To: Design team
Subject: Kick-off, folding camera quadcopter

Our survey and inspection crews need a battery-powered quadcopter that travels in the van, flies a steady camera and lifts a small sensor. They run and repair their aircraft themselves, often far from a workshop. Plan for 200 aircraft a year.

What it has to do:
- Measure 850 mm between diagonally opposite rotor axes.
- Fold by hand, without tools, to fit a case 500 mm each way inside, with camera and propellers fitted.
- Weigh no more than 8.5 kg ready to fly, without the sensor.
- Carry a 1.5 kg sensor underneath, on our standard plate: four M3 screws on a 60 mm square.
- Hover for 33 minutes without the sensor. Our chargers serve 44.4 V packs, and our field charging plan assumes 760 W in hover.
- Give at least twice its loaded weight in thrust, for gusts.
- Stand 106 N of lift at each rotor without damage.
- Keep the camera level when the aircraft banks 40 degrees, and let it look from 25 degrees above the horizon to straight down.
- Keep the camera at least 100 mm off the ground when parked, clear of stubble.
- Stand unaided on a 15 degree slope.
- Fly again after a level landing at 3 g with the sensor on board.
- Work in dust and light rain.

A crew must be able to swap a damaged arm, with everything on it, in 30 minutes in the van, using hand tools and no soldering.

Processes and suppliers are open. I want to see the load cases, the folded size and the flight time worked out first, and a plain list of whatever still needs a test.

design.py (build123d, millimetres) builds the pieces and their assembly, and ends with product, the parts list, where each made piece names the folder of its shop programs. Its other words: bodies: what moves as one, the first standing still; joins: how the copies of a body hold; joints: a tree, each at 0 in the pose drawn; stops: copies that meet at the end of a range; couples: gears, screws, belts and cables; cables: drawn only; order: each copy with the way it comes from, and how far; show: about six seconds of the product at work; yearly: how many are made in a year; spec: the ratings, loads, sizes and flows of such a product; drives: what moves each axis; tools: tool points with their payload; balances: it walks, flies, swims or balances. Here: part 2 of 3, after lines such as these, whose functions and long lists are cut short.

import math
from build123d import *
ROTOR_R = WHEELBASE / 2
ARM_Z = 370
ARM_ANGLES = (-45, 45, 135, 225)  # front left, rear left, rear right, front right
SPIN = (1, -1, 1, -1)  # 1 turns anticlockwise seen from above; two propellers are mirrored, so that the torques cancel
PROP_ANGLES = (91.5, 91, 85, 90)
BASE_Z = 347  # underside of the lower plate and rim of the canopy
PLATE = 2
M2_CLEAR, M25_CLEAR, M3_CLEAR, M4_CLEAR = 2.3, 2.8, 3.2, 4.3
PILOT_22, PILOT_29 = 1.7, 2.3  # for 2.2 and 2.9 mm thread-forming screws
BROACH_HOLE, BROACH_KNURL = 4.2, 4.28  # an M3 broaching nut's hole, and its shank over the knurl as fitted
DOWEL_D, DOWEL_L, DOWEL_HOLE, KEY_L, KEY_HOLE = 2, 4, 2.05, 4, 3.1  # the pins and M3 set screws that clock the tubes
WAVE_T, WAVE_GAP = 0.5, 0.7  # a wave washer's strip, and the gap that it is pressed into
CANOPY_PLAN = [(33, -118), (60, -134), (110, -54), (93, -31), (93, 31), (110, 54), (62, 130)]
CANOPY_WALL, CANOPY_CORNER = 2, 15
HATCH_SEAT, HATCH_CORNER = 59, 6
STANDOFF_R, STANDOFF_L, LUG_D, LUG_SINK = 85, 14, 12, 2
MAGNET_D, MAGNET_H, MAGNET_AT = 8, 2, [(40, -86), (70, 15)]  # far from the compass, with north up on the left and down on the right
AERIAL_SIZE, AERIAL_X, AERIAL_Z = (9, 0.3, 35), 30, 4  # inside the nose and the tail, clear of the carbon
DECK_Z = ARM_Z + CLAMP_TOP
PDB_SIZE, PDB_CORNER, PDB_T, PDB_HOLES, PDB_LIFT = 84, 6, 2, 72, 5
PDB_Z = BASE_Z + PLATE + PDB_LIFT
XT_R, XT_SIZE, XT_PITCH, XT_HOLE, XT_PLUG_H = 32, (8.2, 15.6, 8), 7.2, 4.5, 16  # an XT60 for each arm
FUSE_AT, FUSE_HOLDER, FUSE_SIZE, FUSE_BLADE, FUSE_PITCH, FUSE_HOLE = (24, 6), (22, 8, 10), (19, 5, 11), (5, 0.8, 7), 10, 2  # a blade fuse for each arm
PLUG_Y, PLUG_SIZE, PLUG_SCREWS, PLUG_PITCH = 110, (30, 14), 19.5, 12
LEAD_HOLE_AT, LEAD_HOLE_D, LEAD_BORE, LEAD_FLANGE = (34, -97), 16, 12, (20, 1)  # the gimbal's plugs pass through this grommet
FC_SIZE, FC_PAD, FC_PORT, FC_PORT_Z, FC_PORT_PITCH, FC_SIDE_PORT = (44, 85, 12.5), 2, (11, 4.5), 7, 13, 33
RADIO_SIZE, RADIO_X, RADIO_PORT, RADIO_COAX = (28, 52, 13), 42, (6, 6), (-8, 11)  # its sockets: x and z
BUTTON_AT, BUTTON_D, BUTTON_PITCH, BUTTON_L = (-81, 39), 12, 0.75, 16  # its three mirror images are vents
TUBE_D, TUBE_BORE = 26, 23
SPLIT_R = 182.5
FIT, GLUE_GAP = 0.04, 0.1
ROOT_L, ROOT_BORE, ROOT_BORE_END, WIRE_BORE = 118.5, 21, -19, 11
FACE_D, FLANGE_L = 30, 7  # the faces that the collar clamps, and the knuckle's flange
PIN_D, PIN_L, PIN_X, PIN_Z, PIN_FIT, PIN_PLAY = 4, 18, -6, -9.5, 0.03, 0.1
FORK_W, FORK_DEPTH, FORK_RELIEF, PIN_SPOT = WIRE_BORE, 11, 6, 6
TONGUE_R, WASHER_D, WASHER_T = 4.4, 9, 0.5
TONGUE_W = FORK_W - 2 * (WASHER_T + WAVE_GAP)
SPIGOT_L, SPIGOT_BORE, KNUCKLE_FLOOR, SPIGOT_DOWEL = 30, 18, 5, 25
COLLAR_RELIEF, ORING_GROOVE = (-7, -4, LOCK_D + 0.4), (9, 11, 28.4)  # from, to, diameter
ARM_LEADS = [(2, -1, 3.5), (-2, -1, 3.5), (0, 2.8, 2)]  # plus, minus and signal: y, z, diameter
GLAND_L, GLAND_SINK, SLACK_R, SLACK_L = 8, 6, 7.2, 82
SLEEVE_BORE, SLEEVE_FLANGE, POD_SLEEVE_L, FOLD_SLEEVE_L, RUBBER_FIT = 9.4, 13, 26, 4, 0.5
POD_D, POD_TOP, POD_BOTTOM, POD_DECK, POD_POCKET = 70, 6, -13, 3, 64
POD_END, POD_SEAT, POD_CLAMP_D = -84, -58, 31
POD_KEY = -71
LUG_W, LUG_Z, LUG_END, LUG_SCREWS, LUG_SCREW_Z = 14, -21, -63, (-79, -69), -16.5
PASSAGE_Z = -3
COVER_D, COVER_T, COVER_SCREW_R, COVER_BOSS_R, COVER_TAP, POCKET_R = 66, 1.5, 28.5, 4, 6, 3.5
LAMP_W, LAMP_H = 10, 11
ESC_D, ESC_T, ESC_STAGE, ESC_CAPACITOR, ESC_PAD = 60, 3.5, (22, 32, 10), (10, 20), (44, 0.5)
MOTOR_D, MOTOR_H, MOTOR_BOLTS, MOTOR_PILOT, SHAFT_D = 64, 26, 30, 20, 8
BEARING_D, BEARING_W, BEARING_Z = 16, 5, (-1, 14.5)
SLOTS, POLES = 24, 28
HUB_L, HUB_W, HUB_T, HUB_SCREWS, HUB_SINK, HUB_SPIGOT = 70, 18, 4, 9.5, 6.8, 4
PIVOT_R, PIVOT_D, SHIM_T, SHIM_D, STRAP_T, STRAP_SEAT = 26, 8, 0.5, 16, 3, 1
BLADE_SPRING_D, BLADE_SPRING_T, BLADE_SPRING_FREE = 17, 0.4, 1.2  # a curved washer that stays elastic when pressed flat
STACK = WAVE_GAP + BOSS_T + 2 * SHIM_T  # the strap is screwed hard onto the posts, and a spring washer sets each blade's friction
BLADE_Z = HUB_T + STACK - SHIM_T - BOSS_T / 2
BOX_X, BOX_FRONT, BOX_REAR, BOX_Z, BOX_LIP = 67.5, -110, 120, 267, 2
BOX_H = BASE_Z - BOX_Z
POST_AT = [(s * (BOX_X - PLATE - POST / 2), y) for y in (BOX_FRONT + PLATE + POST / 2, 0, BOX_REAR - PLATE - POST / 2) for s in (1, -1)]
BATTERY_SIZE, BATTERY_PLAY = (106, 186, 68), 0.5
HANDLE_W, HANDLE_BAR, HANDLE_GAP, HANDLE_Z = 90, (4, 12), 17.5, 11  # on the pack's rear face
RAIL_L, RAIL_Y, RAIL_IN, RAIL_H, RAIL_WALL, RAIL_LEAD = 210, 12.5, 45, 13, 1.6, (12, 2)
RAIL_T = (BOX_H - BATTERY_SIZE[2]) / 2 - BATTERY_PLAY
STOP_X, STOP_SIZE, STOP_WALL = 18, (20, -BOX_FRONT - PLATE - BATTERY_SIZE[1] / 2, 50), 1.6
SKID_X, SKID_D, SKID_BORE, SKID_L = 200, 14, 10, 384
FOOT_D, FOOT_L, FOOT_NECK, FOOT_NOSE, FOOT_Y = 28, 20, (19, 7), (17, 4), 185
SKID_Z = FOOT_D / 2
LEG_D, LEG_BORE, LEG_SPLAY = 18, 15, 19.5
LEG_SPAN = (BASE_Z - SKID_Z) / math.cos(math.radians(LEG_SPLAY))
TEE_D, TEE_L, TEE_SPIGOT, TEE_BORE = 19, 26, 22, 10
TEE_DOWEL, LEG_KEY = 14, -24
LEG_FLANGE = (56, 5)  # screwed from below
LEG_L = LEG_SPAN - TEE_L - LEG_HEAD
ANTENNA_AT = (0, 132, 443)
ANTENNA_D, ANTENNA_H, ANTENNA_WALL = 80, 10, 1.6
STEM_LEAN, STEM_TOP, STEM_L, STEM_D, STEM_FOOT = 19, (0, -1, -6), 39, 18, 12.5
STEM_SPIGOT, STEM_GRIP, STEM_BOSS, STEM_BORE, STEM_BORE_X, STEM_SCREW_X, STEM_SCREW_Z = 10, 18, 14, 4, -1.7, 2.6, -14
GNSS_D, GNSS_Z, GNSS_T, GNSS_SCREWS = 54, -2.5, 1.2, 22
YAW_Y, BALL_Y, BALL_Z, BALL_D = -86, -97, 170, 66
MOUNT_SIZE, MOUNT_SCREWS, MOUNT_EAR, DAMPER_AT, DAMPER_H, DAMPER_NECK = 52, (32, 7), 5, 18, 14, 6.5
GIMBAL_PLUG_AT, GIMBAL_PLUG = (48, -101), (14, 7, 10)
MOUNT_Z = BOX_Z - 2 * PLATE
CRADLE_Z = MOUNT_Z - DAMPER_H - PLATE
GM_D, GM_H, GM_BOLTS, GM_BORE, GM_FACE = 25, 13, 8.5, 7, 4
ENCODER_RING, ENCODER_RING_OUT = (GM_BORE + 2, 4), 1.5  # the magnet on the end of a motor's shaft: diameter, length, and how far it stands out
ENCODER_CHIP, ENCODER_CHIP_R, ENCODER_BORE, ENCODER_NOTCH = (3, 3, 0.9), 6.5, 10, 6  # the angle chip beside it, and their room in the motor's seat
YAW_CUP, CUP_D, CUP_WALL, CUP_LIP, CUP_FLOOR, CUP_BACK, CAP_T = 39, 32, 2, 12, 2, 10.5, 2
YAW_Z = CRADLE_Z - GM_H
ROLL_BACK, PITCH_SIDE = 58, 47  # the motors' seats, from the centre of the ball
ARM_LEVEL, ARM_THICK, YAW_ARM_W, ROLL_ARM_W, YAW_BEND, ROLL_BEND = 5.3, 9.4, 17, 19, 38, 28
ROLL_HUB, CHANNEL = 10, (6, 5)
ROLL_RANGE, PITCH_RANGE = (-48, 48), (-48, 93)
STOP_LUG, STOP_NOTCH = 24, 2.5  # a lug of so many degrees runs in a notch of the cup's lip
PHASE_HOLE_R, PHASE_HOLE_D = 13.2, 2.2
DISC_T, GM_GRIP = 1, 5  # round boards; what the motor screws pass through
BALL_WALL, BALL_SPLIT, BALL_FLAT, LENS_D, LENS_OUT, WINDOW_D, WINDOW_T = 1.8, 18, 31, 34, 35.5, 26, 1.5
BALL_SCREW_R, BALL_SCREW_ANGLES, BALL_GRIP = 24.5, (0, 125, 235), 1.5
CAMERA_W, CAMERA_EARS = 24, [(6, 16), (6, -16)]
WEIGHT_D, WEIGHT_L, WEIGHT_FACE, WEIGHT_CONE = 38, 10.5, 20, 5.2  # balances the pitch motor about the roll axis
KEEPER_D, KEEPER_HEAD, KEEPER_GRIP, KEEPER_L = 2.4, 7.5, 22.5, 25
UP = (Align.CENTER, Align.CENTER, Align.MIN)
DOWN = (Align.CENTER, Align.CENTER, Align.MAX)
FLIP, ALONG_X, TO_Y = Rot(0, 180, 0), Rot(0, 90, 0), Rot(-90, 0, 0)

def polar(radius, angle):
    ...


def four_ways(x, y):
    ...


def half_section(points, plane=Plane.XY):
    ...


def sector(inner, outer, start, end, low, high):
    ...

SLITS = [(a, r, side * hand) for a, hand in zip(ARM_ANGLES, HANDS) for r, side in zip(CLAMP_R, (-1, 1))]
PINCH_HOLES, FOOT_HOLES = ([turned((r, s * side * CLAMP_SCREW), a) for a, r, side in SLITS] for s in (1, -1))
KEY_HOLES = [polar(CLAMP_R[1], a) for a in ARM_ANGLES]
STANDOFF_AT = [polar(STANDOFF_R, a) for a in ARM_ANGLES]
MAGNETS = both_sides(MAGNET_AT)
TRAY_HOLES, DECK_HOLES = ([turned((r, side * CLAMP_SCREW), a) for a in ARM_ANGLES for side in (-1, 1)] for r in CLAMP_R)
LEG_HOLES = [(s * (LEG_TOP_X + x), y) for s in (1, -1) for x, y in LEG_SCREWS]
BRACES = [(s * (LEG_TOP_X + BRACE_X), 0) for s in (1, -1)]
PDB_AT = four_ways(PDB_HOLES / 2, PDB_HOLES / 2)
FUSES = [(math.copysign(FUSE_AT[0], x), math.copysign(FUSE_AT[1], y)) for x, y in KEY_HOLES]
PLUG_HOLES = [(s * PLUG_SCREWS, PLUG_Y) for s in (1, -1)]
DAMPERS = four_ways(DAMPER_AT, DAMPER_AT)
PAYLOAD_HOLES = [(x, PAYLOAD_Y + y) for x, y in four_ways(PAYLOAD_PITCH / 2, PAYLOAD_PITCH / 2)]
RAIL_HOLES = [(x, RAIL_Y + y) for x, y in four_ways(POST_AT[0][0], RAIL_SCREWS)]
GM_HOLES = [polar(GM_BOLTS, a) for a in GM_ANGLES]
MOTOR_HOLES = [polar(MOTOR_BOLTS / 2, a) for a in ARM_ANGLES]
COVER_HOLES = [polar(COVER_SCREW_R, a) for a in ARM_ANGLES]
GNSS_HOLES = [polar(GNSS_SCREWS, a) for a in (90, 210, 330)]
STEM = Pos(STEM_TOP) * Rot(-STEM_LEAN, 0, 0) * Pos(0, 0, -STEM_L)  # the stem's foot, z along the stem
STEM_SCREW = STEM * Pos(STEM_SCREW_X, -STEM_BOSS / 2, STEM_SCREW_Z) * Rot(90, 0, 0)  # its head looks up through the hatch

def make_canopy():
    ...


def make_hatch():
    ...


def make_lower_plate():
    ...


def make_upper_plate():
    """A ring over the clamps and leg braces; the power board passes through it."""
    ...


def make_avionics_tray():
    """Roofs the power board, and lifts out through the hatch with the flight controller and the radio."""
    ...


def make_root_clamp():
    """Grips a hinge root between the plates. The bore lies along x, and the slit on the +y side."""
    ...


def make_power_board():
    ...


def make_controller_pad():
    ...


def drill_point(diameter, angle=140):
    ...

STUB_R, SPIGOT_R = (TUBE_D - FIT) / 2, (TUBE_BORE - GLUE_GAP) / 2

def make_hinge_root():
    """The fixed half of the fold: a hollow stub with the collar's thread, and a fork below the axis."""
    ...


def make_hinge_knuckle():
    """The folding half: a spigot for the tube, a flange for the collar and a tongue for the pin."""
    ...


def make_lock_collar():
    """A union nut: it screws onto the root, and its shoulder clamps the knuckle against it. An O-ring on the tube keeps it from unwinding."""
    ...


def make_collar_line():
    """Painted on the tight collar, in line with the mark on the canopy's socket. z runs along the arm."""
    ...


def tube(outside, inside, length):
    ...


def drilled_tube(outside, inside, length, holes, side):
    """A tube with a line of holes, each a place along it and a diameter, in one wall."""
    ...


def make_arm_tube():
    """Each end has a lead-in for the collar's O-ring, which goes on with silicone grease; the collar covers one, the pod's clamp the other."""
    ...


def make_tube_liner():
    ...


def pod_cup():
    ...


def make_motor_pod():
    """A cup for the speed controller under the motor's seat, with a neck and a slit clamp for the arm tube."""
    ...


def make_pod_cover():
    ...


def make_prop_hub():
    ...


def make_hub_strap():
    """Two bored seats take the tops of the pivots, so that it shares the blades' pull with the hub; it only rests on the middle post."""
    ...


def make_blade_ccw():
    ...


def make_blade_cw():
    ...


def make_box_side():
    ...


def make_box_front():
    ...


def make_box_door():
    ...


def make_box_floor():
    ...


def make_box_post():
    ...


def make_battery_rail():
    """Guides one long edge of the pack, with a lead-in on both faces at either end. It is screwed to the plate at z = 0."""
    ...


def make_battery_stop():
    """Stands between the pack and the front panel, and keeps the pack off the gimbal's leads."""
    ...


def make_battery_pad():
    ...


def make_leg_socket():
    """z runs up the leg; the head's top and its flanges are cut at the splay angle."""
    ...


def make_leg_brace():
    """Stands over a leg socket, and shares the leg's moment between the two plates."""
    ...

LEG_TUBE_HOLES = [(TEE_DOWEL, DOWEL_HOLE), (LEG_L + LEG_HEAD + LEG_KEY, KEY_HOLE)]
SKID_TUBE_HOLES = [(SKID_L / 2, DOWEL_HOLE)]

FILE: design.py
def make_leg_tube():
    return drilled_tube(LEG_D, LEG_BORE, LEG_L, LEG_TUBE_HOLES, ALONG_X)


def make_skid_tube():
    return drilled_tube(SKID_D, SKID_BORE, SKID_L, SKID_TUBE_HOLES, Rot(90, 0, 0))


def make_skid_tee():
    """Bonded and pinned into the leg; the skid passes through its round end, and is pinned from below."""
    with BuildPart() as tee:
        spigot = (LEG_BORE - GLUE_GAP) / 2
        with BuildSketch(Plane.XZ):
            with BuildLine():
                RadiusArc((0, -TEE_D / 2), (TEE_D / 2, 0), -TEE_D / 2)
                Polyline((TEE_D / 2, 0), (TEE_D / 2, TEE_L), (spigot, TEE_L), (spigot, TEE_L + TEE_SPIGOT - 0.5),
                         (spigot - 0.5, TEE_L + TEE_SPIGOT), (TEE_BORE / 2, TEE_L + TEE_SPIGOT), (TEE_BORE / 2, TEE_D - 4),
                         (0, TEE_D - 4 - drill_point(TEE_BORE)), (0, -TEE_D / 2))
            make_face()
        revolve(axis=Axis.Z)
        Cylinder((SKID_D + GLUE_GAP) / 2, 2 * TEE_D, rotation=(90, 0, 0), mode=Mode.SUBTRACT)
        with Locations(FLIP, Pos(0, 0, TEE_L + TEE_DOWEL) * ALONG_X):
            Cylinder(DOWEL_HOLE / 2, TEE_D, align=UP, mode=Mode.SUBTRACT)
    return tee.part


def skid_foot_skin():
    """z points away from the skid's middle."""
    r, h, (neck, neck_l), (nose, nose_l) = FOOT_D / 2, FOOT_L / 2, FOOT_NECK, FOOT_NOSE
    with BuildPart() as foot:
        with BuildSketch(Plane.XZ) as section:
            Polygon((0, -h - neck_l), (neck / 2, -h - neck_l), (neck / 2, -h), (r, -h), (r, -1.5), (r - 1, -0.5), (r - 1, 0.5), (r, 1.5),
                    (r, h), (nose / 2, h), (nose / 2, h + nose_l), (0, h + nose_l), align=None)
            fillet([v for v in section.vertices() if abs(v.X - r) < 0.1 and abs(v.Y) > 2], 3.5)
            fillet([v for v in section.vertices() if v.X > 1 and abs(v.Y) > h + 1], 1.5)
        revolve(axis=Axis.Z)
    return foot.part


FOOT_BORE, FOOT_SEAT = SKID_D - 0.6, SKID_L / 2 - FOOT_Y


def make_skid_foot():
    with BuildPart() as foot:
        add(skid_foot_skin())
        with Locations((0, 0, FOOT_SEAT)):
            Cylinder(FOOT_BORE / 2, 2 * FOOT_L, align=DOWN, mode=Mode.SUBTRACT)
    return foot.part


# Antenna

def antenna_shell(wall):
    """The upper half of the head, or with a wall the room in it."""
    r, h = ANTENNA_D / 2 - wall, ANTENNA_H - wall
    with BuildPart() as half:
        with BuildSketch(Plane.XZ):
            with BuildLine():
                Spline((0, h), (0.7 * r, 0.88 * h), (0.94 * r, 0.5 * h), (r, 0), tangents=((1, 0), (0, -1)))
                Polyline((r, 0), (0, 0), (0, h))
            make_face()
        revolve(axis=Axis.Z)
    return half.part


def make_antenna_dome():
    with BuildPart() as room:
        add(antenna_shell(ANTENNA_WALL))
        with Locations(*GNSS_HOLES):
            Cylinder(2.75, ANTENNA_H, align=UP, mode=Mode.SUBTRACT)
    with BuildPart() as dome:
        add(antenna_shell(0))
        add(room.part, mode=Mode.SUBTRACT)
        with Locations(*[(x, y, GNSS_Z + GNSS_T) for x, y in GNSS_HOLES]):
            Cylinder(2.75, -GNSS_Z - GNSS_T, align=UP)
            Cylinder(PILOT_22 / 2, 8, align=UP, mode=Mode.SUBTRACT)
    return dome.part


def make_antenna_base():
    rim = ANTENNA_D / 2 - ANTENNA_WALL
    with BuildPart() as room:
        add(mirror(antenna_shell(ANTENNA_WALL), Plane.XY, mode=Mode.PRIVATE))
        with Locations(*[(x, y, GNSS_Z) for x, y in GNSS_HOLES]):
            Cylinder(3.75, ANTENNA_H, align=DOWN, mode=Mode.SUBTRACT)
        Cylinder(rim + 1, 2, align=DOWN, mode=Mode.SUBTRACT)
        Cylinder(rim - 2, 2, align=DOWN)
    with BuildPart() as base:
        add(mirror(antenna_shell(0), Plane.XY, mode=Mode.PRIVATE))
        with Locations(STEM):
            Cone(STEM_FOOT / 2, STEM_D / 2, STEM_L, align=UP)
            Cylinder(STEM_SPIGOT / 2, STEM_GRIP, align=DOWN)
            with Locations((STEM_BORE_X, 0, -STEM_GRIP)):
                Cylinder(STEM_BORE / 2, STEM_GRIP + STEM_L, align=UP, mode=Mode.SUBTRACT)
        with Locations(STEM_SCREW):
            Hole(PILOT_22 / 2, STEM_BOSS)
        add(room.part, mode=Mode.SUBTRACT)
        add(tube(2 * rim - 1, 2 * rim - 4, 1.5))  # lip that centres the dome
        add(Pos(0, 0, -1) * tube(ANTENNA_D + 2, ANTENNA_D - 1.6, 1), mode=Mode.SUBTRACT)  # seam groove
        with Locations(*[(x, y, GNSS_Z) for x, y in GNSS_HOLES]):
            Cylinder(1.25, ANTENNA_H, align=DOWN, mode=Mode.SUBTRACT)
            with Locations((0, 0, -2.5)):
                Cylinder(2.35, ANTENNA_H, align=DOWN, mode=Mode.SUBTRACT)
    return base.part


# Gimbal. A motor cup has its motor's seat at z = 0, the motor above it, and the board and cap below.

def make_gimbal_mount():
    """Its ears are screwed to the box's floor from below."""
    with BuildPart() as plate:
        with BuildSketch():
            RectangleRounded(MOUNT_SIZE, MOUNT_SIZE, MOUNT_SIZE / 2 - DAMPER_AT)
            RectangleRounded(*[2 * (half + MOUNT_EAR) for half in MOUNT_SCREWS], MOUNT_EAR)
            with Locations(*DAMPERS):
                Circle(DAMPER_NECK / 2, mode=Mode.SUBTRACT)
            with Locations(*four_ways(*MOUNT_SCREWS)):
                Circle(M3_CLEAR / 2, mode=Mode.SUBTRACT)
        extrude(amount=PLATE)
    return plate.part


def encoder_window():
    """The opening in a stator's seat: a bore for the shaft's magnet, and a notch for the encoder's chip."""
    with BuildSketch() as window:
        Circle(ENCODER_BORE / 2)
        with Locations((0, ENCODER_CHIP_R / 2)):
            SlotCenterToCenter(ENCODER_CHIP_R, ENCODER_NOTCH, rotation=90)
    return window.sketch


def make_gimbal_cradle():
    with BuildPart() as plate:
        with BuildSketch() as outline:
            Circle(YAW_CUP / 2)
            for angle in ARM_ANGLES[:2]:
                SlotCenterToCenter(2 * math.hypot(DAMPER_AT, DAMPER_AT), 13, rotation=angle)
            fillet([v for v in outline.vertices() if abs(math.hypot(v.X, v.Y) - YAW_CUP / 2) < 0.1 and abs(v.Y) > 1], 4)
            with Locations(*DAMPERS):
                Circle(DAMPER_NECK / 2, mode=Mode.SUBTRACT)
            with Locations(*GM_HOLES):
                Circle(M2_CLEAR / 2, mode=Mode.SUBTRACT)
            add(encoder_window(), mode=Mode.SUBTRACT)
            with Locations((0, PHASE_HOLE_R)):
                Circle(M2_CLEAR / 2, mode=Mode.SUBTRACT)
        extrude(amount=PLATE)
    return plate.part


def cup_skin(diameter):
    with BuildPart() as cup:
        with Locations((0, 0, -CUP_BACK)):
            Cylinder(diameter / 2, CUP_BACK + CUP_LIP, align=UP)
        chamfer(cup.edges().sort_by(Axis.Z)[-1], 0.8)
    return cup.part


def cup_rooms(diameter):
    with BuildPart() as rooms:
        Cylinder(diameter / 2 - CUP_WALL, CUP_LIP, align=UP)
        with Locations((0, 0, -CUP_FLOOR)):
            Cylinder(diameter / 2 - CUP_WALL, CUP_BACK - CUP_FLOOR, align=DOWN)
        Cylinder(GM_BORE / 2, 2 * CUP_FLOOR)
        with Locations(*GM_HOLES):
            Cylinder(M2_CLEAR / 2, 2 * CUP_FLOOR)
        with Locations((0, PHASE_HOLE_R)):
            Cylinder(PHASE_HOLE_D / 2, 3 * CUP_FLOOR)
    return rooms.part


def stop_lug(toward, high):
    """In a cup's frame: the lug of the link that its motor turns."""
    return sector(GM_D / 2 + 0.5, CUP_D / 2, toward - STOP_LUG / 2, toward + STOP_LUG / 2, CUP_LIP - STOP_NOTCH + 0.5, high)


def stop_notch(toward, start, end):
    return sector(GM_D / 2, CUP_D, toward + start - STOP_LUG / 2, toward + end + STOP_LUG / 2, CUP_LIP - STOP_NOTCH, CUP_LIP + 1)


def elbow(corners, bend, section):
    """A bar of the given section along two straights and a bend; the section's x lies square to the bend's plane."""
    a, b, c = map(Vector, corners)
    with BuildPart() as bar:
        with BuildLine():
            FilletPolyline(a, b, c, radius=bend)
        with BuildSketch(Plane(a, x_dir=(b - a).cross(c - b).normalized(), z_dir=b - a)):
            RectangleRounded(*section)
        sweep()
    return bar.part


ROLL_SEAT = Pos(0, BALL_Y + ROLL_BACK - YAW_Y, BALL_Z - YAW_Z) * Rot(90, 0, 0)  # in the yaw arm
PITCH_SEAT = Pos(-PITCH_SIDE, 0, 0) * Rot(0, 90, 0)  # in the roll arm
ROLL_FLANGE = Pos(0, ROLL_BACK - GM_H, 0) * Rot(90, 0, 0) * Rot(0, 0, 90)  # in the roll arm
YAW_PATH = [(0, 8, -ARM_LEVEL), (0, ROLL_SEAT.position.Y + ARM_LEVEL - 0.1, -ARM_LEVEL), (0, ROLL_SEAT.position.Y + ARM_LEVEL - 0.1, BALL_Z - YAW_Z + 6)]
ROLL_PATH = [(0, ROLL_BACK - GM_H - ROLL_HUB / 2, 0), (-PITCH_SIDE - ARM_LEVEL, ROLL_BACK - GM_H - ROLL_HUB / 2, 0), (-PITCH_SIDE - ARM_LEVEL, 6, 0)]


def make_yaw_arm():
    with BuildPart() as arm:
        add(cup_skin(YAW_CUP))
        add(ROLL_SEAT * cup_skin(CUP_D))
        add(elbow(YAW_PATH, YAW_BEND, (YAW_ARM_W, ARM_THICK, 3)))
        add(cup_rooms(YAW_CUP), mode=Mode.SUBTRACT)
        add(ROLL_SEAT * cup_rooms(CUP_D), mode=Mode.SUBTRACT)
        extrude(ROLL_SEAT * encoder_window(), -CUP_FLOOR, mode=Mode.SUBTRACT)
        add(ROLL_SEAT * stop_notch(180, *ROLL_RANGE), mode=Mode.SUBTRACT)
        add(elbow(YAW_PATH, YAW_BEND, (*CHANNEL, 1.5)), mode=Mode.SUBTRACT)
    return arm.part


def make_roll_arm():
    with BuildPart() as arm:
        with Locations(ROLL_FLANGE):
            Cylinder(GM_D / 2 + 1, ROLL_HUB, align=UP)
        add(PITCH_SEAT * cup_skin(CUP_D))
        add(elbow(ROLL_PATH, ROLL_BEND, (ROLL_ARM_W, ARM_THICK, 3)))
        add(Pos(0, ROLL_BACK, 0) * Rot(90, 0, 0) * stop_lug(180, GM_H + ROLL_HUB / 2))
        add(PITCH_SEAT * cup_rooms(CUP_D), mode=Mode.SUBTRACT)
        extrude(PITCH_SEAT * encoder_window(), -CUP_FLOOR, mode=Mode.SUBTRACT)
        add(PITCH_SEAT * stop_notch(-90, *PITCH_RANGE), mode=Mode.SUBTRACT)
        add(elbow(ROLL_PATH, ROLL_BEND, (*CHANNEL, 1.5)), mode=Mode.SUBTRACT)
        with Locations(ROLL_FLANGE):
            Cylinder(GM_BORE / 2, ROLL_HUB - 2, align=UP, mode=Mode.SUBTRACT)
            with Locations(*[(x, y, ROLL_HUB) for x, y in GM_HOLES]):
                CounterBoreHole(M2_CLEAR / 2, 2.1, ROLL_HUB - GM_GRIP, ROLL_HUB)
    return arm.part


def motor_cap(diameter):
    """Closes a cup; its three posts press the round board up against the cup's floor under the motor's screws."""
    with BuildPart() as cap:
        Cylinder(diameter / 2, CAP_T, align=DOWN)
        fillet(cap.edges().sort_by(Axis.Z)[0], 1.5)
        add(tube(diameter - 2 * CUP_WALL - 0.4, diameter - 2 * CUP_WALL - 3.6, 1.5))
        with Locations(*GM_HOLES):
            Cylinder(3.2, CUP_BACK - CUP_FLOOR - DISC_T, align=UP)
        with Locations(*[Pos(x, y, -CAP_T) * Rot(180, 0, 0) for x, y in GM_HOLES]):
            CounterBoreHole(M2_CLEAR / 2, 2.1, CAP_T + CUP_BACK - GM_GRIP, 2 * CUP_BACK)
    return cap.part


def make_yaw_cap():
    return motor_cap(YAW_CUP)


def make_motor_cap():
    return motor_cap(CUP_D)


PITCH_FLANGE = PITCH_SEAT * Pos(0, 0, GM_H)
BALL_POSTS = [Rot(a, 0, 0) * Pos(BALL_SPLIT, BALL_SCREW_R, 0) * Rot(0, 90, 0) for a in BALL_SCREW_ANGLES]
CAMERA_POSTS = [Pos(-CAMERA_W / 2, y, z) * Rot(0, 90, 0) for y, z in CAMERA_EARS]


def make_camera_ball():
    with BuildPart() as room:
        Sphere(BALL_D / 2 - BALL_WALL, rotation=(0, 90, 0))
        split(bisect_by=Plane(PITCH_FLANGE).offset(GM_GRIP))
        with Locations(*BALL_POSTS):
            Cylinder(2.8, 8, align=DOWN, mode=Mode.SUBTRACT)
            Box(4, 10, 8, align=(Align.CENTER, Align.MIN, Align.MAX), mode=Mode.SUBTRACT)
        with Locations(*CAMERA_POSTS):
            Cylinder(2.8, BALL_D / 2, align=DOWN, mode=Mode.SUBTRACT)
    with BuildPart() as ball:
        Sphere(BALL_D / 2, rotation=(0, 90, 0))
        with Locations(PITCH_FLANGE):
            Cylinder(GM_D / 2 - 0.5, 8, align=UP)
        add(PITCH_SEAT * stop_lug(-90, GM_H + 6))
        with Locations(Pos(0, -LENS_OUT, 0) * Rot(90, 0, 0)):
            Cylinder(LENS_D / 2, 10, align=DOWN)
            chamfer(ball.edges().filter_by(GeomType.CIRCLE).sort_by(Axis.Y)[0], 1.2)
            CounterBoreHole(WINDOW_D / 2 - 2, WINDOW_D / 2 + 0.2, WINDOW_T + 1, 12)
        add(room.part, mode=Mode.SUBTRACT)
        split(bisect_by=Plane.YZ.offset(BALL_SPLIT), keep=Keep.BOTTOM)
        with Locations(PITCH_FLANGE):
            Cylinder(GM_BORE / 2, 8, align=UP, mode=Mode.SUBTRACT)
            with Locations(*GM_HOLES):
                Cylinder(M2_CLEAR / 2, 8, align=UP, mode=Mode.SUBTRACT)
        with Locations(*BALL_POSTS, *CAMERA_POSTS):
            Cylinder(PILOT_22 / 2, 6.5, align=DOWN, mode=Mode.SUBTRACT)
    return ball.part


def make_ball_cap():
    with BuildPart() as room:
        Sphere(BALL_D / 2 - BALL_WALL, rotation=(0, 90, 0))
        split(bisect_by=Plane.YZ.offset(BALL_FLAT - BALL_WALL), keep=Keep.BOTTOM)
        with Locations(*BALL_POSTS):
            Cylinder(3.6, BALL_D / 2, align=UP, mode=Mode.SUBTRACT)
    with BuildPart() as cap:
        Sphere(BALL_D / 2, rotation=(0, 90, 0))
        add(room.part, mode=Mode.SUBTRACT)
        split(bisect_by=Plane.YZ.offset(BALL_SPLIT))
        split(bisect_by=Plane.YZ.offset(BALL_FLAT), keep=Keep.BOTTOM)
        with Locations(*BALL_POSTS):
            Cylinder(1.2, BALL_D, align=UP, mode=Mode.SUBTRACT)
            with Locations((0, 0, BALL_GRIP)):
                Cylinder(2.25, BALL_D, align=UP, mode=Mode.SUBTRACT)
    return cap.part


WEIGHT_OUTSIDE = [(0, WEIGHT_FACE / 2), (-WEIGHT_CONE, WEIGHT_D / 2), (-WEIGHT_L, WEIGHT_D / 2)]


def make_balance_weight():
    with BuildPart() as weight:
        revolve(half_section([(r, z) for z, r in [(0, 0), *WEIGHT_OUTSIDE, (-WEIGHT_L, 0)]], Plane.XZ), Axis.Z)
    return weight.part


# Bought parts

HEADS = {"ISO4762": {2: (3.8, 2), 3: (5.5, 3)}, "ISO7380": {2.5: (4.7, 1.5), 3: (5.7, 1.65), 4: (7.6, 2.2)},
         "ISO10642": {3: (6.7, 1.86)}, "TAPPING": {2.2: (4.2, 1.83), 2.9: (5.5, 2.41)}}


def screw(standard, d, length):
    across, high = HEADS[standard][d]
    r = across / 2
    head = {"ISO4762": [(d / 2, 0), (r, 0), (r, 0.9 * high), (0.9 * r, high), (0, high)],
            "ISO7380": [(d / 2, 0), (r, 0), (r, 0.15 * high), (0.8 * r, 0.65 * high), (0.45 * r, high), (0, high)],
            "ISO10642": [(d / 2, -high), (r, 0), (0, 0)],
            "TAPPING": [(d / 2, 0), (r, 0), (r, 0.55 * high), (0.65 * r, high), (0, high)]}[standard]
    with BuildPart() as piece:
        revolve(half_section([(0, -length), (0.38 * d, -length), (d / 2, 0.12 * d - length), *head], Plane.XZ), Axis.Z)
        with BuildSketch(Plane.XY.offset(head[-1][1])):
            RegularPolygon(0.33 * d, 6)
        extrude(amount=-0.55 * high, mode=Mode.SUBTRACT)
    return piece.part


def disc(diameter, height):
    with BuildPart() as piece:
        Cylinder(diameter / 2, height, align=UP)
    return piece.part


def dowel(diameter, length):
    with BuildPart() as pin:
        Cylinder(diameter / 2, length, align=UP)
        chamfer(pin.edges().filter_by(GeomType.CIRCLE), diameter / 10)
    return pin.part


def make_set_screw():
    with BuildPart() as piece:
        Cylinder(1.5, KEY_L, align=DOWN)
        chamfer(piece.edges().sort_by(Axis.Z)[0], 0.35)
        with BuildSketch():
            RegularPolygon(0.75, 6, major_radius=False)
        extrude(amount=-1.5, mode=Mode.SUBTRACT)
    return piece.part


def hexagon(length, flats=5.5, bore=3):
    """A nut or standoff."""
    with BuildPart() as nut:
        with BuildSketch():
            RegularPolygon(flats / 2, 6, major_radius=False)
            Circle(bore / 2, mode=Mode.SUBTRACT)
        extrude(amount=length)
    return nut.part


def make_lock_nut():
    with BuildPart() as nut:
        add(hexagon(2.4))
        add(tube(5.2, 3, 4))
    return nut.part


def make_broaching_nut():
    with BuildPart() as nut:
        add(tube(5.6, 3, 1.5))
        add(Pos(0, 0, -1.5) * tube(BROACH_KNURL, 3, 1.5))
    return nut.part


def make_blade_spring():
    """A curved spring washer, as fitted."""
    r, bow = BLADE_SPRING_D / 2, WAVE_GAP - BLADE_SPRING_T
    with BuildPart() as spring:
        with BuildSketch(Plane.XZ):
            with BuildLine():
                under, over = (ThreePointArc((-r - 0.1, z), (0, z + bow), (r + 0.1, z)) for z in (0, BLADE_SPRING_T))
                Line(under @ 0, over @ 0)
                Line(under @ 1, over @ 1)
            make_face()
        extrude(amount=BLADE_SPRING_D, both=True)
        add(tube(BLADE_SPRING_D, PIVOT_D + 0.4, 2 * WAVE_GAP), mode=Mode.INTERSECT)
    return spring.part


def make_thumb_screw():
    with BuildPart() as thumb:
        Cylinder(5, 3, align=UP)
        with PolarLocations(5.3, 16):
            Cylinder(0.7, 3, align=UP, mode=Mode.SUBTRACT)
        Cylinder(1.5, 8, align=DOWN)
    return thumb.part


def make_o_ring():
    with BuildPart() as ring:
        Torus(TUBE_D / 2 + 0.6, 0.75)
    return ring.part


def make_cable_clamp():
    with BuildPart() as clamp:
        with BuildSketch(Plane.YZ):
            Circle((ROOT_BORE + RUBBER_FIT) / 2)
            for y, z, d in ARM_LEADS:
                with Locations((y, z)):
                    Circle(d / 2, mode=Mode.SUBTRACT)
        extrude(amount=GLAND_L)
    return clamp.part


def sleeve(length):
    """A flanged grommet for the arm's leads."""
    with BuildPart() as grommet:
        add(tube(WIRE_BORE + RUBBER_FIT, SLEEVE_BORE, length))
        add(Pos(0, 0, -1) * tube(SLEEVE_FLANGE, SLEEVE_BORE, 1))
    return grommet.part


def make_panel_grommet():
    across, thick = LEAD_FLANGE
    with BuildPart() as grommet:
        add(tube(LEAD_HOLE_D, LEAD_BORE, PLATE))
        add([Pos(0, 0, z) * tube(across, LEAD_BORE, thick) for z in (-thick, PLATE)])
    return grommet.part


def make_motor_base():
    """Foot and bearing tower of the outrunner; four M4 on a 30 mm circle."""
    top = BEARING_Z[1] + BEARING_W
    with BuildPart() as base:
        revolve(half_section([
            (BEARING_D / 2, -1), (MOTOR_PILOT / 2, -1), (MOTOR_PILOT / 2, 0), (MOTOR_D / 2 - 0.5, 0), (MOTOR_D / 2 - 0.5, 3), (19, 3), (19, 6),
            (10, 6), (10, top), (BEARING_D / 2, top), (BEARING_D / 2, BEARING_Z[1]), (6.8, BEARING_Z[1]),
            (6.8, BEARING_Z[0] + BEARING_W), (BEARING_D / 2, BEARING_Z[0] + BEARING_W)], Plane.XZ), Axis.Z)
        with Locations(*MOTOR_HOLES):
            Cylinder(2, 6, align=UP, mode=Mode.SUBTRACT)
    return base.part


def make_motor_stator():
    with BuildPart() as stator:
        with BuildSketch(Plane.XY.offset(8.5)):
            Circle(17)
            Circle(10, mode=Mode.SUBTRACT)
            with PolarLocations(21.5, SLOTS):
                Rectangle(11, 2.4)
            with PolarLocations(26.7, SLOTS):
                Rectangle(1.2, 5.8)
        extrude(amount=10)
        with Locations((0, 0, 13.5)):
            with PolarLocations(22, SLOTS):
                Box(7.6, 4.4, 13.5)  # windings
    return stator.part


def make_motor_bell():
    """Bell with its magnets, cooling vents, propeller seat and shaft."""
    r, seat = MOTOR_D / 2, BEARING_Z[1] + BEARING_W
    with BuildPart() as bell:
        revolve(half_section([
            (0, -2), (5.2, -2), (5.2, -1), (SHAFT_D / 2, -1), (SHAFT_D / 2, seat), (5.2, seat), (5.2, 20), (13.5, 20), (15, 22), (r - 2, 22),
            (r - 2, 3.6), (r, 3.6), (r, 20), (r - 0.4, 20.4), (r + 0.5, 21.3), (r + 0.5, 23.5), (r - 1, 25), (14.5, 25), (13.5, MOTOR_H),
            (HUB_SPIGOT / 2, MOTOR_H), (HUB_SPIGOT / 2, MOTOR_H + 3.5), (0, MOTOR_H + 3.5)], Plane.XZ), Axis.Z)
        with BuildSketch(Plane.XY.offset(8)):
            with PolarLocations(r - 3, POLES):
                Rectangle(2.6, 5)
        extrude(amount=11)
        with BuildSketch(Plane.XY.offset(21)):
            for k in range(6):
                SlotArc(CenterArc((0, 0), 22.5, 60 * k + 17, 26, mode=Mode.PRIVATE), 8)
        extrude(amount=5, mode=Mode.SUBTRACT)
        with Locations((HUB_SCREWS, 0, MOTOR_H), (-HUB_SCREWS, 0, MOTOR_H)):
            Hole(1.5, 6)
    return bell.part


def block(size, corner):
    with BuildPart() as piece:
        with BuildSketch():
            RectangleRounded(size[0], size[1], corner)
        extrude(amount=size[2])
        chamfer(piece.edges().group_by(Axis.Z)[-1], corner / 3)
    return piece.part


def make_speed_controller():
    """A round board for a motor pod, potted, with its power stage between two link capacitors."""
    across, long = ESC_CAPACITOR
    with BuildPart() as unit:
        with BuildSketch():
            Circle(ESC_D / 2)
            with Locations(*COVER_HOLES):
                Circle(COVER_BOSS_R + 2, mode=Mode.SUBTRACT)
            with Locations((ESC_D / 2, 0)):
                Rectangle(4, LAMP_W + 2, mode=Mode.SUBTRACT)
        extrude(amount=ESC_T)
        add(block(ESC_STAGE, 1.5))
        with Locations(*[(0, s * (ESC_STAGE[1] + across + 1) / 2, ESC_T + across / 2 - 1) for s in (1, -1)]):
            Cylinder(across / 2, long, rotation=(0, 90, 0))
    return unit.part


def make_lamp():
    with BuildPart() as lamp:
        add(pod_cup())
        Cylinder(COVER_D / 2, COVER_T + 0.1, align=UP, rotation=(0, 0, 180), mode=Mode.SUBTRACT)
        with Locations((POD_D / 2, 0)):
            Box(12, LAMP_W - 0.1, LAMP_H, align=UP, mode=Mode.INTERSECT)
    return lamp.part


def make_flight_controller():
    with BuildPart() as unit:
        add(block(FC_SIZE, 3))
        with Locations((0, 0, FC_PORT_Z)):  # JST GH sockets: three in each end, and one beside each corner
            with GridLocations(FC_PORT_PITCH, FC_SIZE[1], 3, 2):
                Box(FC_PORT[0], 1, FC_PORT[1], mode=Mode.SUBTRACT)
            with GridLocations(FC_SIZE[0], 2 * FC_SIDE_PORT, 2, 2):
                Box(1, *FC_PORT, mode=Mode.SUBTRACT)
    return unit.part


def make_radio():
    with BuildPart() as unit:
        add(block(RADIO_SIZE, 2))
        with Locations((0, 0, RADIO_SIZE[2])):
            with GridLocations(4, 1, 6, 1):
                Box(2, RADIO_SIZE[1] - 8, 6, mode=Mode.SUBTRACT)  # cooling fins
        with Locations((RADIO_PORT[0], 0, RADIO_PORT[1])):
            with GridLocations(1, RADIO_SIZE[1], 1, 2):
                Box(FC_PORT[0], 1, FC_PORT[1], mode=Mode.SUBTRACT)  # a JST GH socket in each end
    return unit.part


def make_aerial():
    with BuildPart() as film:
        Box(*AERIAL_SIZE, align=(Align.CENTER, Align.MAX, Align.MIN))
    return film.part


def xt60(high):
    """The keyed outline of an XT60: the minus side, toward -y, is bevelled."""
    with BuildPart() as body:
        with BuildSketch() as outline:
            Rectangle(*XT_SIZE[:2])
            chamfer(outline.vertices().group_by(Axis.Y)[0], 2.7)
        extrude(amount=high)
    return body.part


XT_PINS, XT_PIN_D, XT_GRIP = [(0, XT_PITCH / 2), (0, -XT_PITCH / 2)], 3.5, 7


def make_arm_socket():
    with BuildPart() as socket:
        add(xt60(XT_SIZE[2]))
        with Locations(*XT_PINS):
            Cylinder(XT_HOLE / 2 - 0.1, PDB_T + 1.5, align=DOWN)
            with Locations((0, 0, XT_SIZE[2])):
                Cylinder(XT_PIN_D / 2, XT_GRIP + 0.5, align=DOWN, mode=Mode.SUBTRACT)
    return socket.part


def make_arm_plug():
    with BuildPart() as plug:
        add(xt60(XT_PLUG_H))
        with Locations(*XT_PINS):
            Cylinder(XT_PIN_D / 2 + 0.02, XT_GRIP, align=DOWN)
    return plug.part


def make_fuse_holder():
    """Takes an arm's blade fuse, and is soldered through the power board."""
    wide, thick, deep = FUSE_BLADE
    with BuildPart() as holder:
        Box(*FUSE_HOLDER, align=UP)
        with Locations((FUSE_PITCH / 2, 0), (-FUSE_PITCH / 2, 0)):
            Cylinder(FUSE_HOLE / 2 - 0.1, PDB_T + 1.5, align=DOWN)
            with Locations((0, 0, FUSE_HOLDER[2])):
                Box(wide, thick, deep + 0.5, align=DOWN, mode=Mode.SUBTRACT)
    return holder.part


def make_arm_fuse():
    wide, thick, deep = FUSE_BLADE
    with BuildPart() as fuse:
        Box(*FUSE_SIZE, align=UP)
        with Locations((FUSE_PITCH / 2, 0), (-FUSE_PITCH / 2, 0)):
            Box(wide + 0.04, thick + 0.04, deep, align=DOWN)
    return fuse.part


def make_gimbal_socket():
    """Snaps into the floor; z = 0 is the floor's underside."""
    across, deep, high = GIMBAL_PLUG
    with BuildPart() as socket:
        add(block(GIMBAL_PLUG, 2.5))
        for z, lip in ((-1, 2), (PLATE, 0.8)):
            with BuildSketch(Plane.XY.offset(z)):
                RectangleRounded(across + lip, deep + lip, 2.5)
            extrude(amount=1)
        with Locations((0, 0, -1)):
            Box(across - 4, deep - 3, high - 3, align=UP, mode=Mode.SUBTRACT)
    return socket.part


def make_gimbal_plug():
    across, deep, high = GIMBAL_PLUG
    with BuildPart() as plug:
        add(Rot(180, 0, 0) * block(GIMBAL_PLUG, 2.5))
        Box(across - 3.96, deep - 2.96, high - 4, align=UP)
    return plug.part


def make_arming_button():
    with BuildPart() as button:
        Cylinder(BUTTON_D / 2, BUTTON_L, align=UP)
        Cylinder(BUTTON_D / 2 + 1, 1.5, align=DOWN)
        Cylinder(4, 3, align=DOWN)
    return button.part


def make_battery():
    """A cased pack, with a handle on its rear face."""
    thick, high = HANDLE_BAR
    with BuildPart() as battery:
        Box(*BATTERY_SIZE, align=UP)
        fillet(battery.edges(), 3)
        with BuildSketch(Plane.XY.offset(HANDLE_Z)):
            with Locations((0, BATTERY_SIZE[1] / 2)):
                RectangleRounded(HANDLE_W, 2 * (HANDLE_GAP + thick), thick + 2)
                RectangleRounded(HANDLE_W - 2 * thick, 2 * HANDLE_GAP, 2, mode=Mode.SUBTRACT)
        extrude(amount=high / 2, both=True)
    return battery.part


PLUG_PINS, SOCKET_DROP, PLUG_H = [(PLUG_PITCH / 2, 0), (-PLUG_PITCH / 2, 0)], 4, 18


def make_battery_socket():
    with BuildPart() as socket:
        add(Pos(0, 0, -PLATE - SOCKET_DROP) * block((*PLUG_SIZE, 18), 3))
        with BuildSketch():
            RectangleRounded(2 * PLUG_SCREWS + 7, PLUG_SIZE[1] - 2, 3)
        extrude(amount=4)
        with Locations((PLUG_SCREWS, 0), (-PLUG_SCREWS, 0)):
            Cylinder(1.5, 4, align=UP, mode=Mode.SUBTRACT)
        with Locations(*[(x, y, -PLATE - SOCKET_DROP) for x, y in PLUG_PINS]):
            Cylinder(3.5, 11, align=UP, mode=Mode.SUBTRACT)
    return socket.part


def make_battery_plug():
    with BuildPart() as plug:
        add(Rot(180, 0, 0) * block((*PLUG_SIZE, PLUG_H), 3))
        with Locations(*PLUG_PINS):
            Cylinder(3.52, 10, align=UP)
    return plug.part


def make_gnss():
    with BuildPart() as unit:
        Cylinder(GNSS_D / 2, GNSS_T, align=UP)
        Box(25, 25, GNSS_T + 4, align=UP)  # patch antenna
        with Locations((0, 10, 0)):
            Box(16, 12, 2.4, align=DOWN)  # receiver
        with Locations(*GNSS_HOLES):
            Hole(1.25)
    return unit.part


def make_damper():
    neck, top = DAMPER_NECK / 2, DAMPER_H / 2
    with BuildPart() as damper:
        with BuildSketch(Plane.XZ):
            with BuildLine():
                upper = [(neck + 1.5, top), (neck, top), (neck, top + PLATE), (neck + 1.4, top + PLATE), (neck + 1.4, top + PLATE + 0.6),
                         (neck, top + PLATE + 1.5), (1.5, top + PLATE + 1.5)]
                Polyline(*upper, *[(r, -z) for r, z in reversed(upper)])
                ThreePointArc((neck + 1.5, -top), (7, 0), (neck + 1.5, top))
            make_face()
        revolve(axis=Axis.Z)
    return damper.part


def make_keeper_pin():
    """Hangs through a damper, and catches the gimbal should the dampers pull out."""
    with BuildPart() as pin:
        Cylinder(KEEPER_HEAD / 2, 1, align=UP)
        Cylinder(KEEPER_D / 2, KEEPER_L, align=DOWN)
        add(Pos(0, 0, -KEEPER_GRIP - 1) * tube(KEEPER_D, KEEPER_D - 0.8, 1), mode=Mode.SUBTRACT)
        chamfer(pin.edges().sort_by(Axis.Z)[0], 0.5)
    return pin.part


def make_gimbal_stator():
    with BuildPart() as stator:
        Cylinder(GM_D / 2, GM_FACE, align=UP)
        Cylinder(6.5, GM_H - GM_FACE - 0.4, align=UP)
        with Locations((0, 0, GM_FACE + 0.4)):
            with PolarLocations(8.2, 12):
                Box(4.2, 2.8, GM_H - 2 * GM_FACE - 0.8, align=UP)
        Hole(GM_BORE / 2 + 1.03)
        with Locations(*GM_HOLES):
            Cylinder(1, GM_FACE, align=UP, mode=Mode.SUBTRACT)
    return stator.part


def make_gimbal_rotor():
    """Its hollow shaft ends in the encoder's ring magnet, which stands out behind the stator."""
    shaft = ENCODER_RING[0] / 2
    with BuildPart() as rotor:
        revolve(half_section([(GM_BORE / 2, -ENCODER_RING_OUT), (shaft, -ENCODER_RING_OUT), (shaft, GM_H - GM_FACE), (GM_D / 2 - 1.8, GM_H - GM_FACE),
                              (GM_D / 2 - 1.8, GM_FACE + 0.4), (GM_D / 2, GM_FACE + 0.4), (GM_D / 2, GM_H), (GM_BORE / 2, GM_H)], Plane.XZ), Axis.Z)
        with Locations(*[(x, y, GM_H) for x, y in GM_HOLES]):
            Hole(1, GM_FACE)
    return rotor.part

def round_board(diameter):
    with BuildPart() as board:
        with BuildSketch():
            Circle(diameter / 2)
            Circle(GM_BORE / 2, mode=Mode.SUBTRACT)
            with Locations(*GM_HOLES):
                Circle(M2_CLEAR / 2, mode=Mode.SUBTRACT)
        extrude(amount=DISC_T)
        with Locations(*[Pos(*polar(GM_BOLTS, a), DISC_T) * Rot(0, 0, a) for a in (210, 330)]):
            Box(4, 5, 2.5, align=UP)  # chip and lead socket
    return board.part


def make_encoder_board():
    """The angle chip sits on the face toward the motor, beside the ring magnet."""
    with BuildPart() as board:
        add(round_board(GM_D - 1))
        with Locations((0, ENCODER_CHIP_R)):
            Box(*ENCODER_CHIP, align=DOWN)
    return board.part


def make_slip_ring_housing():
    with BuildPart() as housing:
        Cylinder(5, 1, align=UP)
        Cylinder(GM_BORE / 2 - 0.2, 10, align=DOWN)
        with Locations((0, 0, -2)):
            Cylinder(SLIP_RING_SHAFT / 2 + 0.03, 8, align=DOWN, mode=Mode.SUBTRACT)
    return housing.part


SLIP_RING_L, SLIP_RING_SHAFT = DISC_T + PLATE + GM_H + CUP_FLOOR, 4


def make_slip_ring_rotor():
    with BuildPart() as rotor:
        with Locations((0, 0, -SLIP_RING_L)):
            Cylinder(SLIP_RING_SHAFT / 2, SLIP_RING_L - 2.2, align=UP)
    return rotor.part


def make_camera():
    with BuildPart() as camera:
        with Locations((0, CAMERA_EARS[0][0], 0)):
            Box(CAMERA_W, CAMERA_W, CAMERA_W)
        with Locations(Rot(90, 0, 0)):
            Cylinder(8, 23, align=UP)
        with BuildSketch(Plane.YZ.offset(-CAMERA_W / 2)):
            with Locations((CAMERA_EARS[0][0], 0)):
                SlotCenterToCenter(2 * CAMERA_EARS[0][1], 6, rotation=90)
            with Locations(*CAMERA_EARS):
                Circle(1.2, mode=Mode.SUBTRACT)
        extrude(amount=1.5)
    return camera.part


# Where the pieces sit

ARMS = [Pos(0, 0, ARM_Z) * Rot(0, 0, a) for a in ARM_ANGLES]
CLAMPS = [Pos(*polar(r, a), ARM_Z) * Rot(0, 0, a + 90 - 90 * side) for a, r, side in SLITS]
HINGES = [arm * Pos(SPLIT_R, 0, 0) for arm in ARMS]
PINS = [hinge * Pos(PIN_X, 0, PIN_Z) * Rot(-90, 0, 0) for hinge in HINGES]
PODS = [arm * Pos(ROTOR_R, 0, 0) for arm in ARMS]
MOTORS = [pod * Pos(0, 0, POD_TOP) for pod in PODS]
BELLS = [motor * Rot(0, 0, a) for motor, a in zip(MOTORS, PROP_ANGLES)]
HUBS = [bell * Pos(0, 0, MOTOR_H) for bell in BELLS]
PIVOTS = [hub * Rot(0, 0, a) * Pos(PIVOT_R, 0, 0) for hub in HUBS for a in (0, 180)]
LEGS = [Rot(0, 0, a) * Pos(SKID_X, 0, SKID_Z) * Rot(0, -LEG_SPLAY, 0) for a in (0, 180)]
LEG_TOPS = [leg * Pos(0, 0, LEG_SPAN) for leg in LEGS]
ANTENNA = Pos(ANTENNA_AT)
YAW = Pos(0, YAW_Y, YAW_Z)
BALL = Pos(0, BALL_Y, BALL_Z)
CUPS = [YAW, YAW * ROLL_SEAT, BALL * PITCH_SEAT]
YAW_MOTOR = Pos(0, YAW_Y, CRADLE_Z) * FLIP
CRADLE_TOP = Pos(0, YAW_Y, CRADLE_Z + PLATE)
PLATE_TOP, DECK_TOP = BASE_Z + PLATE, DECK_Z + PLATE
TRAY_TOP = DECK_TOP + PLATE
FC_Z = TRAY_TOP + FC_PAD
PDB_TOP, BATTERY_Z, BOX_MIDDLE = PDB_Z + PDB_T, BOX_Z + RAIL_T, BOX_Z + BOX_H / 2
ARM_SOCKETS = [Rot(0, 0, a) * Pos(XT_R, 0, PDB_TOP) for a in ARM_ANGLES]
RAILS = [Pos(0, RAIL_Y, z) * side * Rot(0, 0, a) for z, side in ((BOX_Z, Pos()), (BASE_Z, FLIP)) for a in (0, 180)]
AERIALS = [Pos(0, 0, BASE_Z + AERIAL_Z) * place for place in (Pos(AERIAL_X / 2, CANOPY_PLAN[0][1] + CANOPY_WALL) * Rot(0, 0, 180), Pos(AERIAL_X, CANOPY_PLAN[-1][1] - CANOPY_WALL))]
DOWELS = [*[hinge * Pos(FLANGE_L + SPIGOT_DOWEL, TUBE_D / 2 - DOWEL_L, 0) * TO_Y for hinge in HINGES],
          *[leg * Pos(LEG_D / 2 - DOWEL_L, 0, TEE_L + TEE_DOWEL) * ALONG_X for leg in LEGS], *[leg * Pos(0, 0, -TEE_D / 2) for leg in LEGS]]
GIMBAL_SOCKET = Pos(*GIMBAL_PLUG_AT, BOX_Z - PLATE)
KEEPERS = [Pos(x, YAW_Y + y, MOUNT_Z + PLATE + 1.5) for x, y in DAMPERS[0::2]]


def from_below(holes, z):
    return [Pos(x, y, z) * FLIP for x, y in holes]


def from_above(holes, z):
    return [Pos(x, y, z) for x, y in holes]


if __name__ == "__main__":
    clamp, root, knuckle, collar, arm_tube = make_root_clamp(), make_hinge_root(), make_hinge_knuckle(), make_lock_collar(), make_arm_tube()
    pod, cover, hub, strap, blade_ccw, blade_cw = make_motor_pod(), make_pod_cover(), make_prop_hub(), make_hub_strap(), make_blade_ccw(), make_blade_cw()
    side, post, cap = make_box_side(), make_box_post(), make_motor_cap()
    socket, leg, tee, skid, foot = make_leg_socket(), make_leg_tube(), make_skid_tee(), make_skid_tube(), make_skid_foot()
    base, stator, bell, bearing = make_motor_base(), make_motor_stator(), make_motor_bell(), tube(BEARING_D, SHAFT_D + 0.02, BEARING_W)
    esc, esc_pad, lamp, o_ring = make_speed_controller(), disc(*ESC_PAD), make_lamp(), make_o_ring()
    gland, pod_sleeve, fold_sleeve = make_cable_clamp(), sleeve(POD_SLEEVE_L), sleeve(FOLD_SLEEVE_L)
    rail, stop, aerial, xt_socket, xt_plug = make_battery_rail(), make_battery_stop(), make_aerial(), make_arm_socket(), make_arm_plug()
    fuse_holder, arm_fuse, collar_line = make_fuse_holder(), make_arm_fuse(), make_collar_line()
    clocking_pin, set_screw = dowel(DOWEL_D, DOWEL_L), make_set_screw()
    hinge_spring, blade_spring = tube(WASHER_D, M4_CLEAR, WAVE_T), make_blade_spring()
    brace, liner, keeper, keeper_ring = make_leg_brace(), make_tube_liner(), make_keeper_pin(), tube(KEEPER_HEAD, KEEPER_D - 0.8, 1)
    gimbal_stator, gimbal_rotor, encoder, damper = make_gimbal_stator(), make_gimbal_rotor(), make_encoder_board(), make_damper()
    pin, washer, shim, spacer = dowel(PIN_D, PIN_L), tube(WASHER_D, M4_CLEAR, WASHER_T), tube(SHIM_D, PIVOT_D + 0.2, SHIM_T), hexagon(PDB_LIFT)
    magnet, standoff, nut, broaching_nut, thumb = disc(MAGNET_D, MAGNET_H), hexagon(STANDOFF_L), make_lock_nut(), make_broaching_nut(), make_thumb_screw()
    m3x6, m3x8, m3x10, m3x12, m3x14 = (screw("ISO7380", 3, length) for length in (6, 8, 10, 12, 14))
    m4x8, m4x10, m25x6 = screw("ISO7380", 4, 8), screw("ISO7380", 4, 10), screw("ISO7380", 2.5, 6)
    cap_m3x12, cap_m3x10, long_m3, sunk_m3 = screw("ISO4762", 3, 12), screw("ISO4762", 3, 10), screw("ISO7380", 3, 30), screw("ISO10642", 3, 10)
    m2x6, m2x8 = screw("ISO4762", 2, 6), screw("ISO4762", 2, 8)
    tapping, long_tapping, rail_screw = screw("TAPPING", 2.2, 6.5), screw("TAPPING", 2.2, 9.5), screw("TAPPING", 2.9, 9.5)
    assembly = Compound(children=[
        Pos(0, 0, BASE_Z) * make_lower_plate(),  # Lower plate-1
        Pos(0, 0, DECK_Z) * make_upper_plate(),  # Upper plate-1
        *[place * clamp for place in CLAMPS],  # Root clamp
        *[place * m3x8 for place in from_above(DECK_HOLES, DECK_TOP)],  # Deck screw
        Pos(0, 0, DECK_TOP) * make_avionics_tray(),  # Avionics tray-1
        *[place * m3x10 for place in from_above(TRAY_HOLES, TRAY_TOP)],  # Tray screw
        Pos(*LEAD_HOLE_AT, BASE_Z) * make_panel_grommet(),  # Box grommet-1
        *[place * m3x8 for place in from_below(FOOT_HOLES, BASE_Z)],  # Clamp screw
        *[place * long_m3 for place in from_below(PINCH_HOLES, BASE_Z)],  # Root pinch screw
        *[place * m3x12 for place in from_below(KEY_HOLES, BASE_Z)],  # Key screw
        Pos(0, 0, PDB_Z) * make_power_board(),  # Power board-1
        *[place * xt_socket for place in ARM_SOCKETS],  # Arm socket
        *[place * Pos(0, 0, XT_SIZE[2]) * xt_plug for place in ARM_SOCKETS],  # Arm plug
        *[place * fuse_holder for place in from_above(FUSES, PDB_TOP)],  # Fuse holder
        *[place * arm_fuse for place in from_above(FUSES, PDB_TOP + FUSE_HOLDER[2])],  # Arm fuse
        *[place * spacer for place in from_above(PDB_AT, PLATE_TOP)],  # Board standoff
        *[place * m3x14 for place in from_below(PDB_AT, BASE_Z)],  # Board screw
        *[place * nut for place in from_above(PDB_AT, PDB_TOP)],  # Board nut
        Pos(0, PLUG_Y, PLATE_TOP) * make_battery_socket(),  # Battery socket-1
        *[place * m3x6 for place in from_below(PLUG_HOLES, BASE_Z)],  # Socket screw
        Pos(0, 0, TRAY_TOP) * make_controller_pad(),  # Controller pad-1
        Pos(0, 0, FC_Z) * make_flight_controller(),  # Flight controller-1
        Pos(RADIO_X, 0, TRAY_TOP) * make_radio(),  # Radio-1
        *[place * aerial for place in AERIALS],  # Radio aerial
        Pos(*BUTTON_AT, BASE_Z) * make_arming_button(),  # Arming button-1
        Pos(*BUTTON_AT, PLATE_TOP) * hexagon(2, BUTTON_D + 2, BUTTON_D),  # Panel nut-1
        Pos(0, 0, BASE_Z) * make_canopy(),  # Canopy-1
        *[place * standoff for place in from_above(STANDOFF_AT, DECK_TOP)],  # Canopy standoff
        *[place * m3x6 for place in from_below(STANDOFF_AT, DECK_Z)],  # Standoff screw
        *[place * m3x6 for place in from_above(STANDOFF_AT, BASE_Z + HATCH_SEAT - LUG_SINK)],  # Canopy screw
        Pos(0, 0, BASE_Z + HATCH_SEAT) * make_hatch(),  # Hatch-1
        *[place * magnet for place in from_above(MAGNETS, BASE_Z + HATCH_SEAT - 2 * MAGNET_H)],  # Canopy magnet
        *[place * magnet for place in from_above(MAGNETS, BASE_Z + HATCH_SEAT - MAGNET_H)],  # Hatch magnet
        ANTENNA * make_antenna_base(),  # Antenna base-1
        ANTENNA * make_antenna_dome(),  # Antenna dome-1
        ANTENNA * Pos(0, 0, GNSS_Z) * make_gnss(),  # Satellite receiver-1
        *[ANTENNA * place * long_tapping for place in from_below(GNSS_HOLES, GNSS_Z - 2.5)],  # Dome screw
        ANTENNA * STEM_SCREW * long_tapping,  # Stem screw-1
        *[place * root for place in HINGES],  # Hinge root
        *[place * Pos(GLAND_SINK - ROOT_L, 0, 0) * gland for place in HINGES],  # Cable clamp
        *[place * knuckle for place in HINGES],  # Hinge knuckle
        *[place * Pos(FOLD_SLEEVE_L, 0, 0) * Rot(0, -90, 0) * fold_sleeve for place in HINGES],  # Fold grommet
        *[place * collar for place in HINGES],  # Lock collar
        *[place * ALONG_X * collar_line for place in HINGES],  # Collar line
        *[place * Pos(0, 0, -PIN_L / 2) * pin for place in PINS],  # Hinge pin
        *[place * turn * Pos(0, 0, TONGUE_W / 2) * washer for place in PINS for turn in (Pos(), FLIP)],  # Hinge washer
        *[place * turn * Pos(0, 0, FORK_W / 2 - WAVE_T) * hinge_spring for place in PINS for turn in (Pos(), FLIP)],  # Hinge wave washer
        *[place * Pos(sum(ORING_GROOVE[:2]) / 2, 0, 0) * ALONG_X * o_ring for place in HINGES],  # Collar O-ring
        *[place * Pos(FLANGE_L, 0, 0) * ALONG_X * arm_tube for place in HINGES],  # Arm tube
        *[place * clocking_pin for place in DOWELS],  # Clocking pin
        *[place * Pos(POD_END, 0, 0) * ALONG_X * liner for place in PODS],  # Tube liner
        *[place * pod for place in PODS],  # Motor pod
        *[place * Pos(POD_SEAT, 0, PASSAGE_Z) * ALONG_X * pod_sleeve for place in PODS],  # Pod grommet
        *[place * Pos(x, LUG_W / 2 - 1, LUG_SCREW_Z) * Rot(-90, 0, 0) * cap_m3x12 for place in PODS for x in LUG_SCREWS],  # Pod pinch screw
        *[place * Pos(POD_KEY, SPIGOT_R + KEY_L, 0) * TO_Y * set_screw for place in PODS],  # Pod key screw
        *[place * Pos(0, 0, POD_BOTTOM) * cover for place in PODS],  # Pod cover
        *[place * hole * m25x6 for place in PODS for hole in from_below(COVER_HOLES, POD_BOTTOM)],  # Cover screw
        *[place * Pos(0, 0, POD_BOTTOM + COVER_T) * esc_pad for place in PODS],  # Thermal pad
        *[place * Pos(0, 0, POD_BOTTOM + COVER_T + ESC_PAD[1]) * esc for place in PODS],  # Speed controller
        *[place * Pos(0, 0, POD_BOTTOM) * lamp for place in PODS],  # Position lamp
        *[place * base for place in MOTORS],  # Motor base
        *[place * stator for place in MOTORS],  # Motor stator
        *[place * Pos(0, 0, z) * bearing for place in MOTORS for z in BEARING_Z],  # Motor bearing
        *[place * bell for place in BELLS],  # Motor bell
        *[place * hole * m4x8 for place in MOTORS for hole in from_below(MOTOR_HOLES, -POD_DECK)],  # Motor screw
        *[place * hub for place in HUBS],  # Prop hub
        *[place * Pos(x, 0, HUB_T) * sunk_m3 for place in HUBS for x in (HUB_SCREWS, -HUB_SCREWS)],  # Hub screw
        *[place * Pos(0, 0, HUB_T + STACK) * strap for place in HUBS],  # Hub strap
        *[place * Pos(0, 0, HUB_T + STACK + STRAP_T) * m4x10 for place in PIVOTS],  # Pivot screw
        *[place * Pos(0, 0, HUB_T) * blade_spring for place in PIVOTS],  # Blade wave washer
        *[place * Pos(0, 0, z) * shim for place in PIVOTS for z in (HUB_T + WAVE_GAP, HUB_T + STACK - SHIM_T)],  # Blade shim
        *[place * Pos(0, 0, BLADE_Z) * blade_ccw for k, place in enumerate(PIVOTS) if SPIN[k // 2] > 0],  # Blade CCW
        *[place * Pos(0, 0, BLADE_Z) * blade_cw for k, place in enumerate(PIVOTS) if SPIN[k // 2] < 0],  # Blade CW
        *[Pos(x, 0, BOX_Z) * Plane.YZ.location * side for x in (BOX_X - PLATE, -BOX_X)],  # Box side
        Pos(0, BOX_FRONT + PLATE, BOX_Z) * Rot(90, 0, 0) * make_box_front(),  # Box front-1
        Pos(0, BOX_REAR, BOX_Z) * Rot(90, 0, 0) * make_box_door(),  # Box door-1
        Pos(0, 0, BOX_Z - PLATE) * make_box_floor(),  # Box floor-1
        *[place * post for place in from_above(POST_AT, BOX_Z)],  # Box post
        *[place * m3x8 for place in from_above(POST_AT, PLATE_TOP)],  # Post screw
        *[place * m3x8 for place in from_below(POST_AT, BOX_Z - PLATE)],  # Floor screw
        *[Pos(x, BOX_REAR, BOX_MIDDLE) * TO_Y * thumb for x, _ in POST_AT[-2:]],  # Door screw
        *[place * rail for place in RAILS],  # Battery rail
        *[place * rail_screw for place in from_below(RAIL_HOLES, BOX_Z - PLATE) + from_above(RAIL_HOLES, PLATE_TOP)],  # Rail screw
        *[Pos(s * STOP_X, BOX_FRONT + PLATE + STOP_SIZE[1] / 2, BOX_MIDDLE) * stop for s in (1, -1)],  # Battery stop
        Pos(0, BOX_REAR - PLATE, BATTERY_Z + HANDLE_Z) * Rot(90, 0, 0) * make_battery_pad(),  # Battery pad-1
        Pos(0, 0, BATTERY_Z) * make_battery(),  # Battery-1
        *[place * broaching_nut for place in from_above(PAYLOAD_HOLES, BOX_Z)],  # Payload nut
        Pos(0, PLUG_Y, BASE_Z - SOCKET_DROP) * make_battery_plug(),  # Battery plug-1
        *[place * socket for place in LEG_TOPS],  # Leg socket
        *[place * brace for place in from_above(BRACES, PLATE_TOP)],  # Leg brace
        *[place * m3x12 for place in from_below(LEG_HOLES, BASE_Z - LEG_FLANGE[1])],  # Leg screw
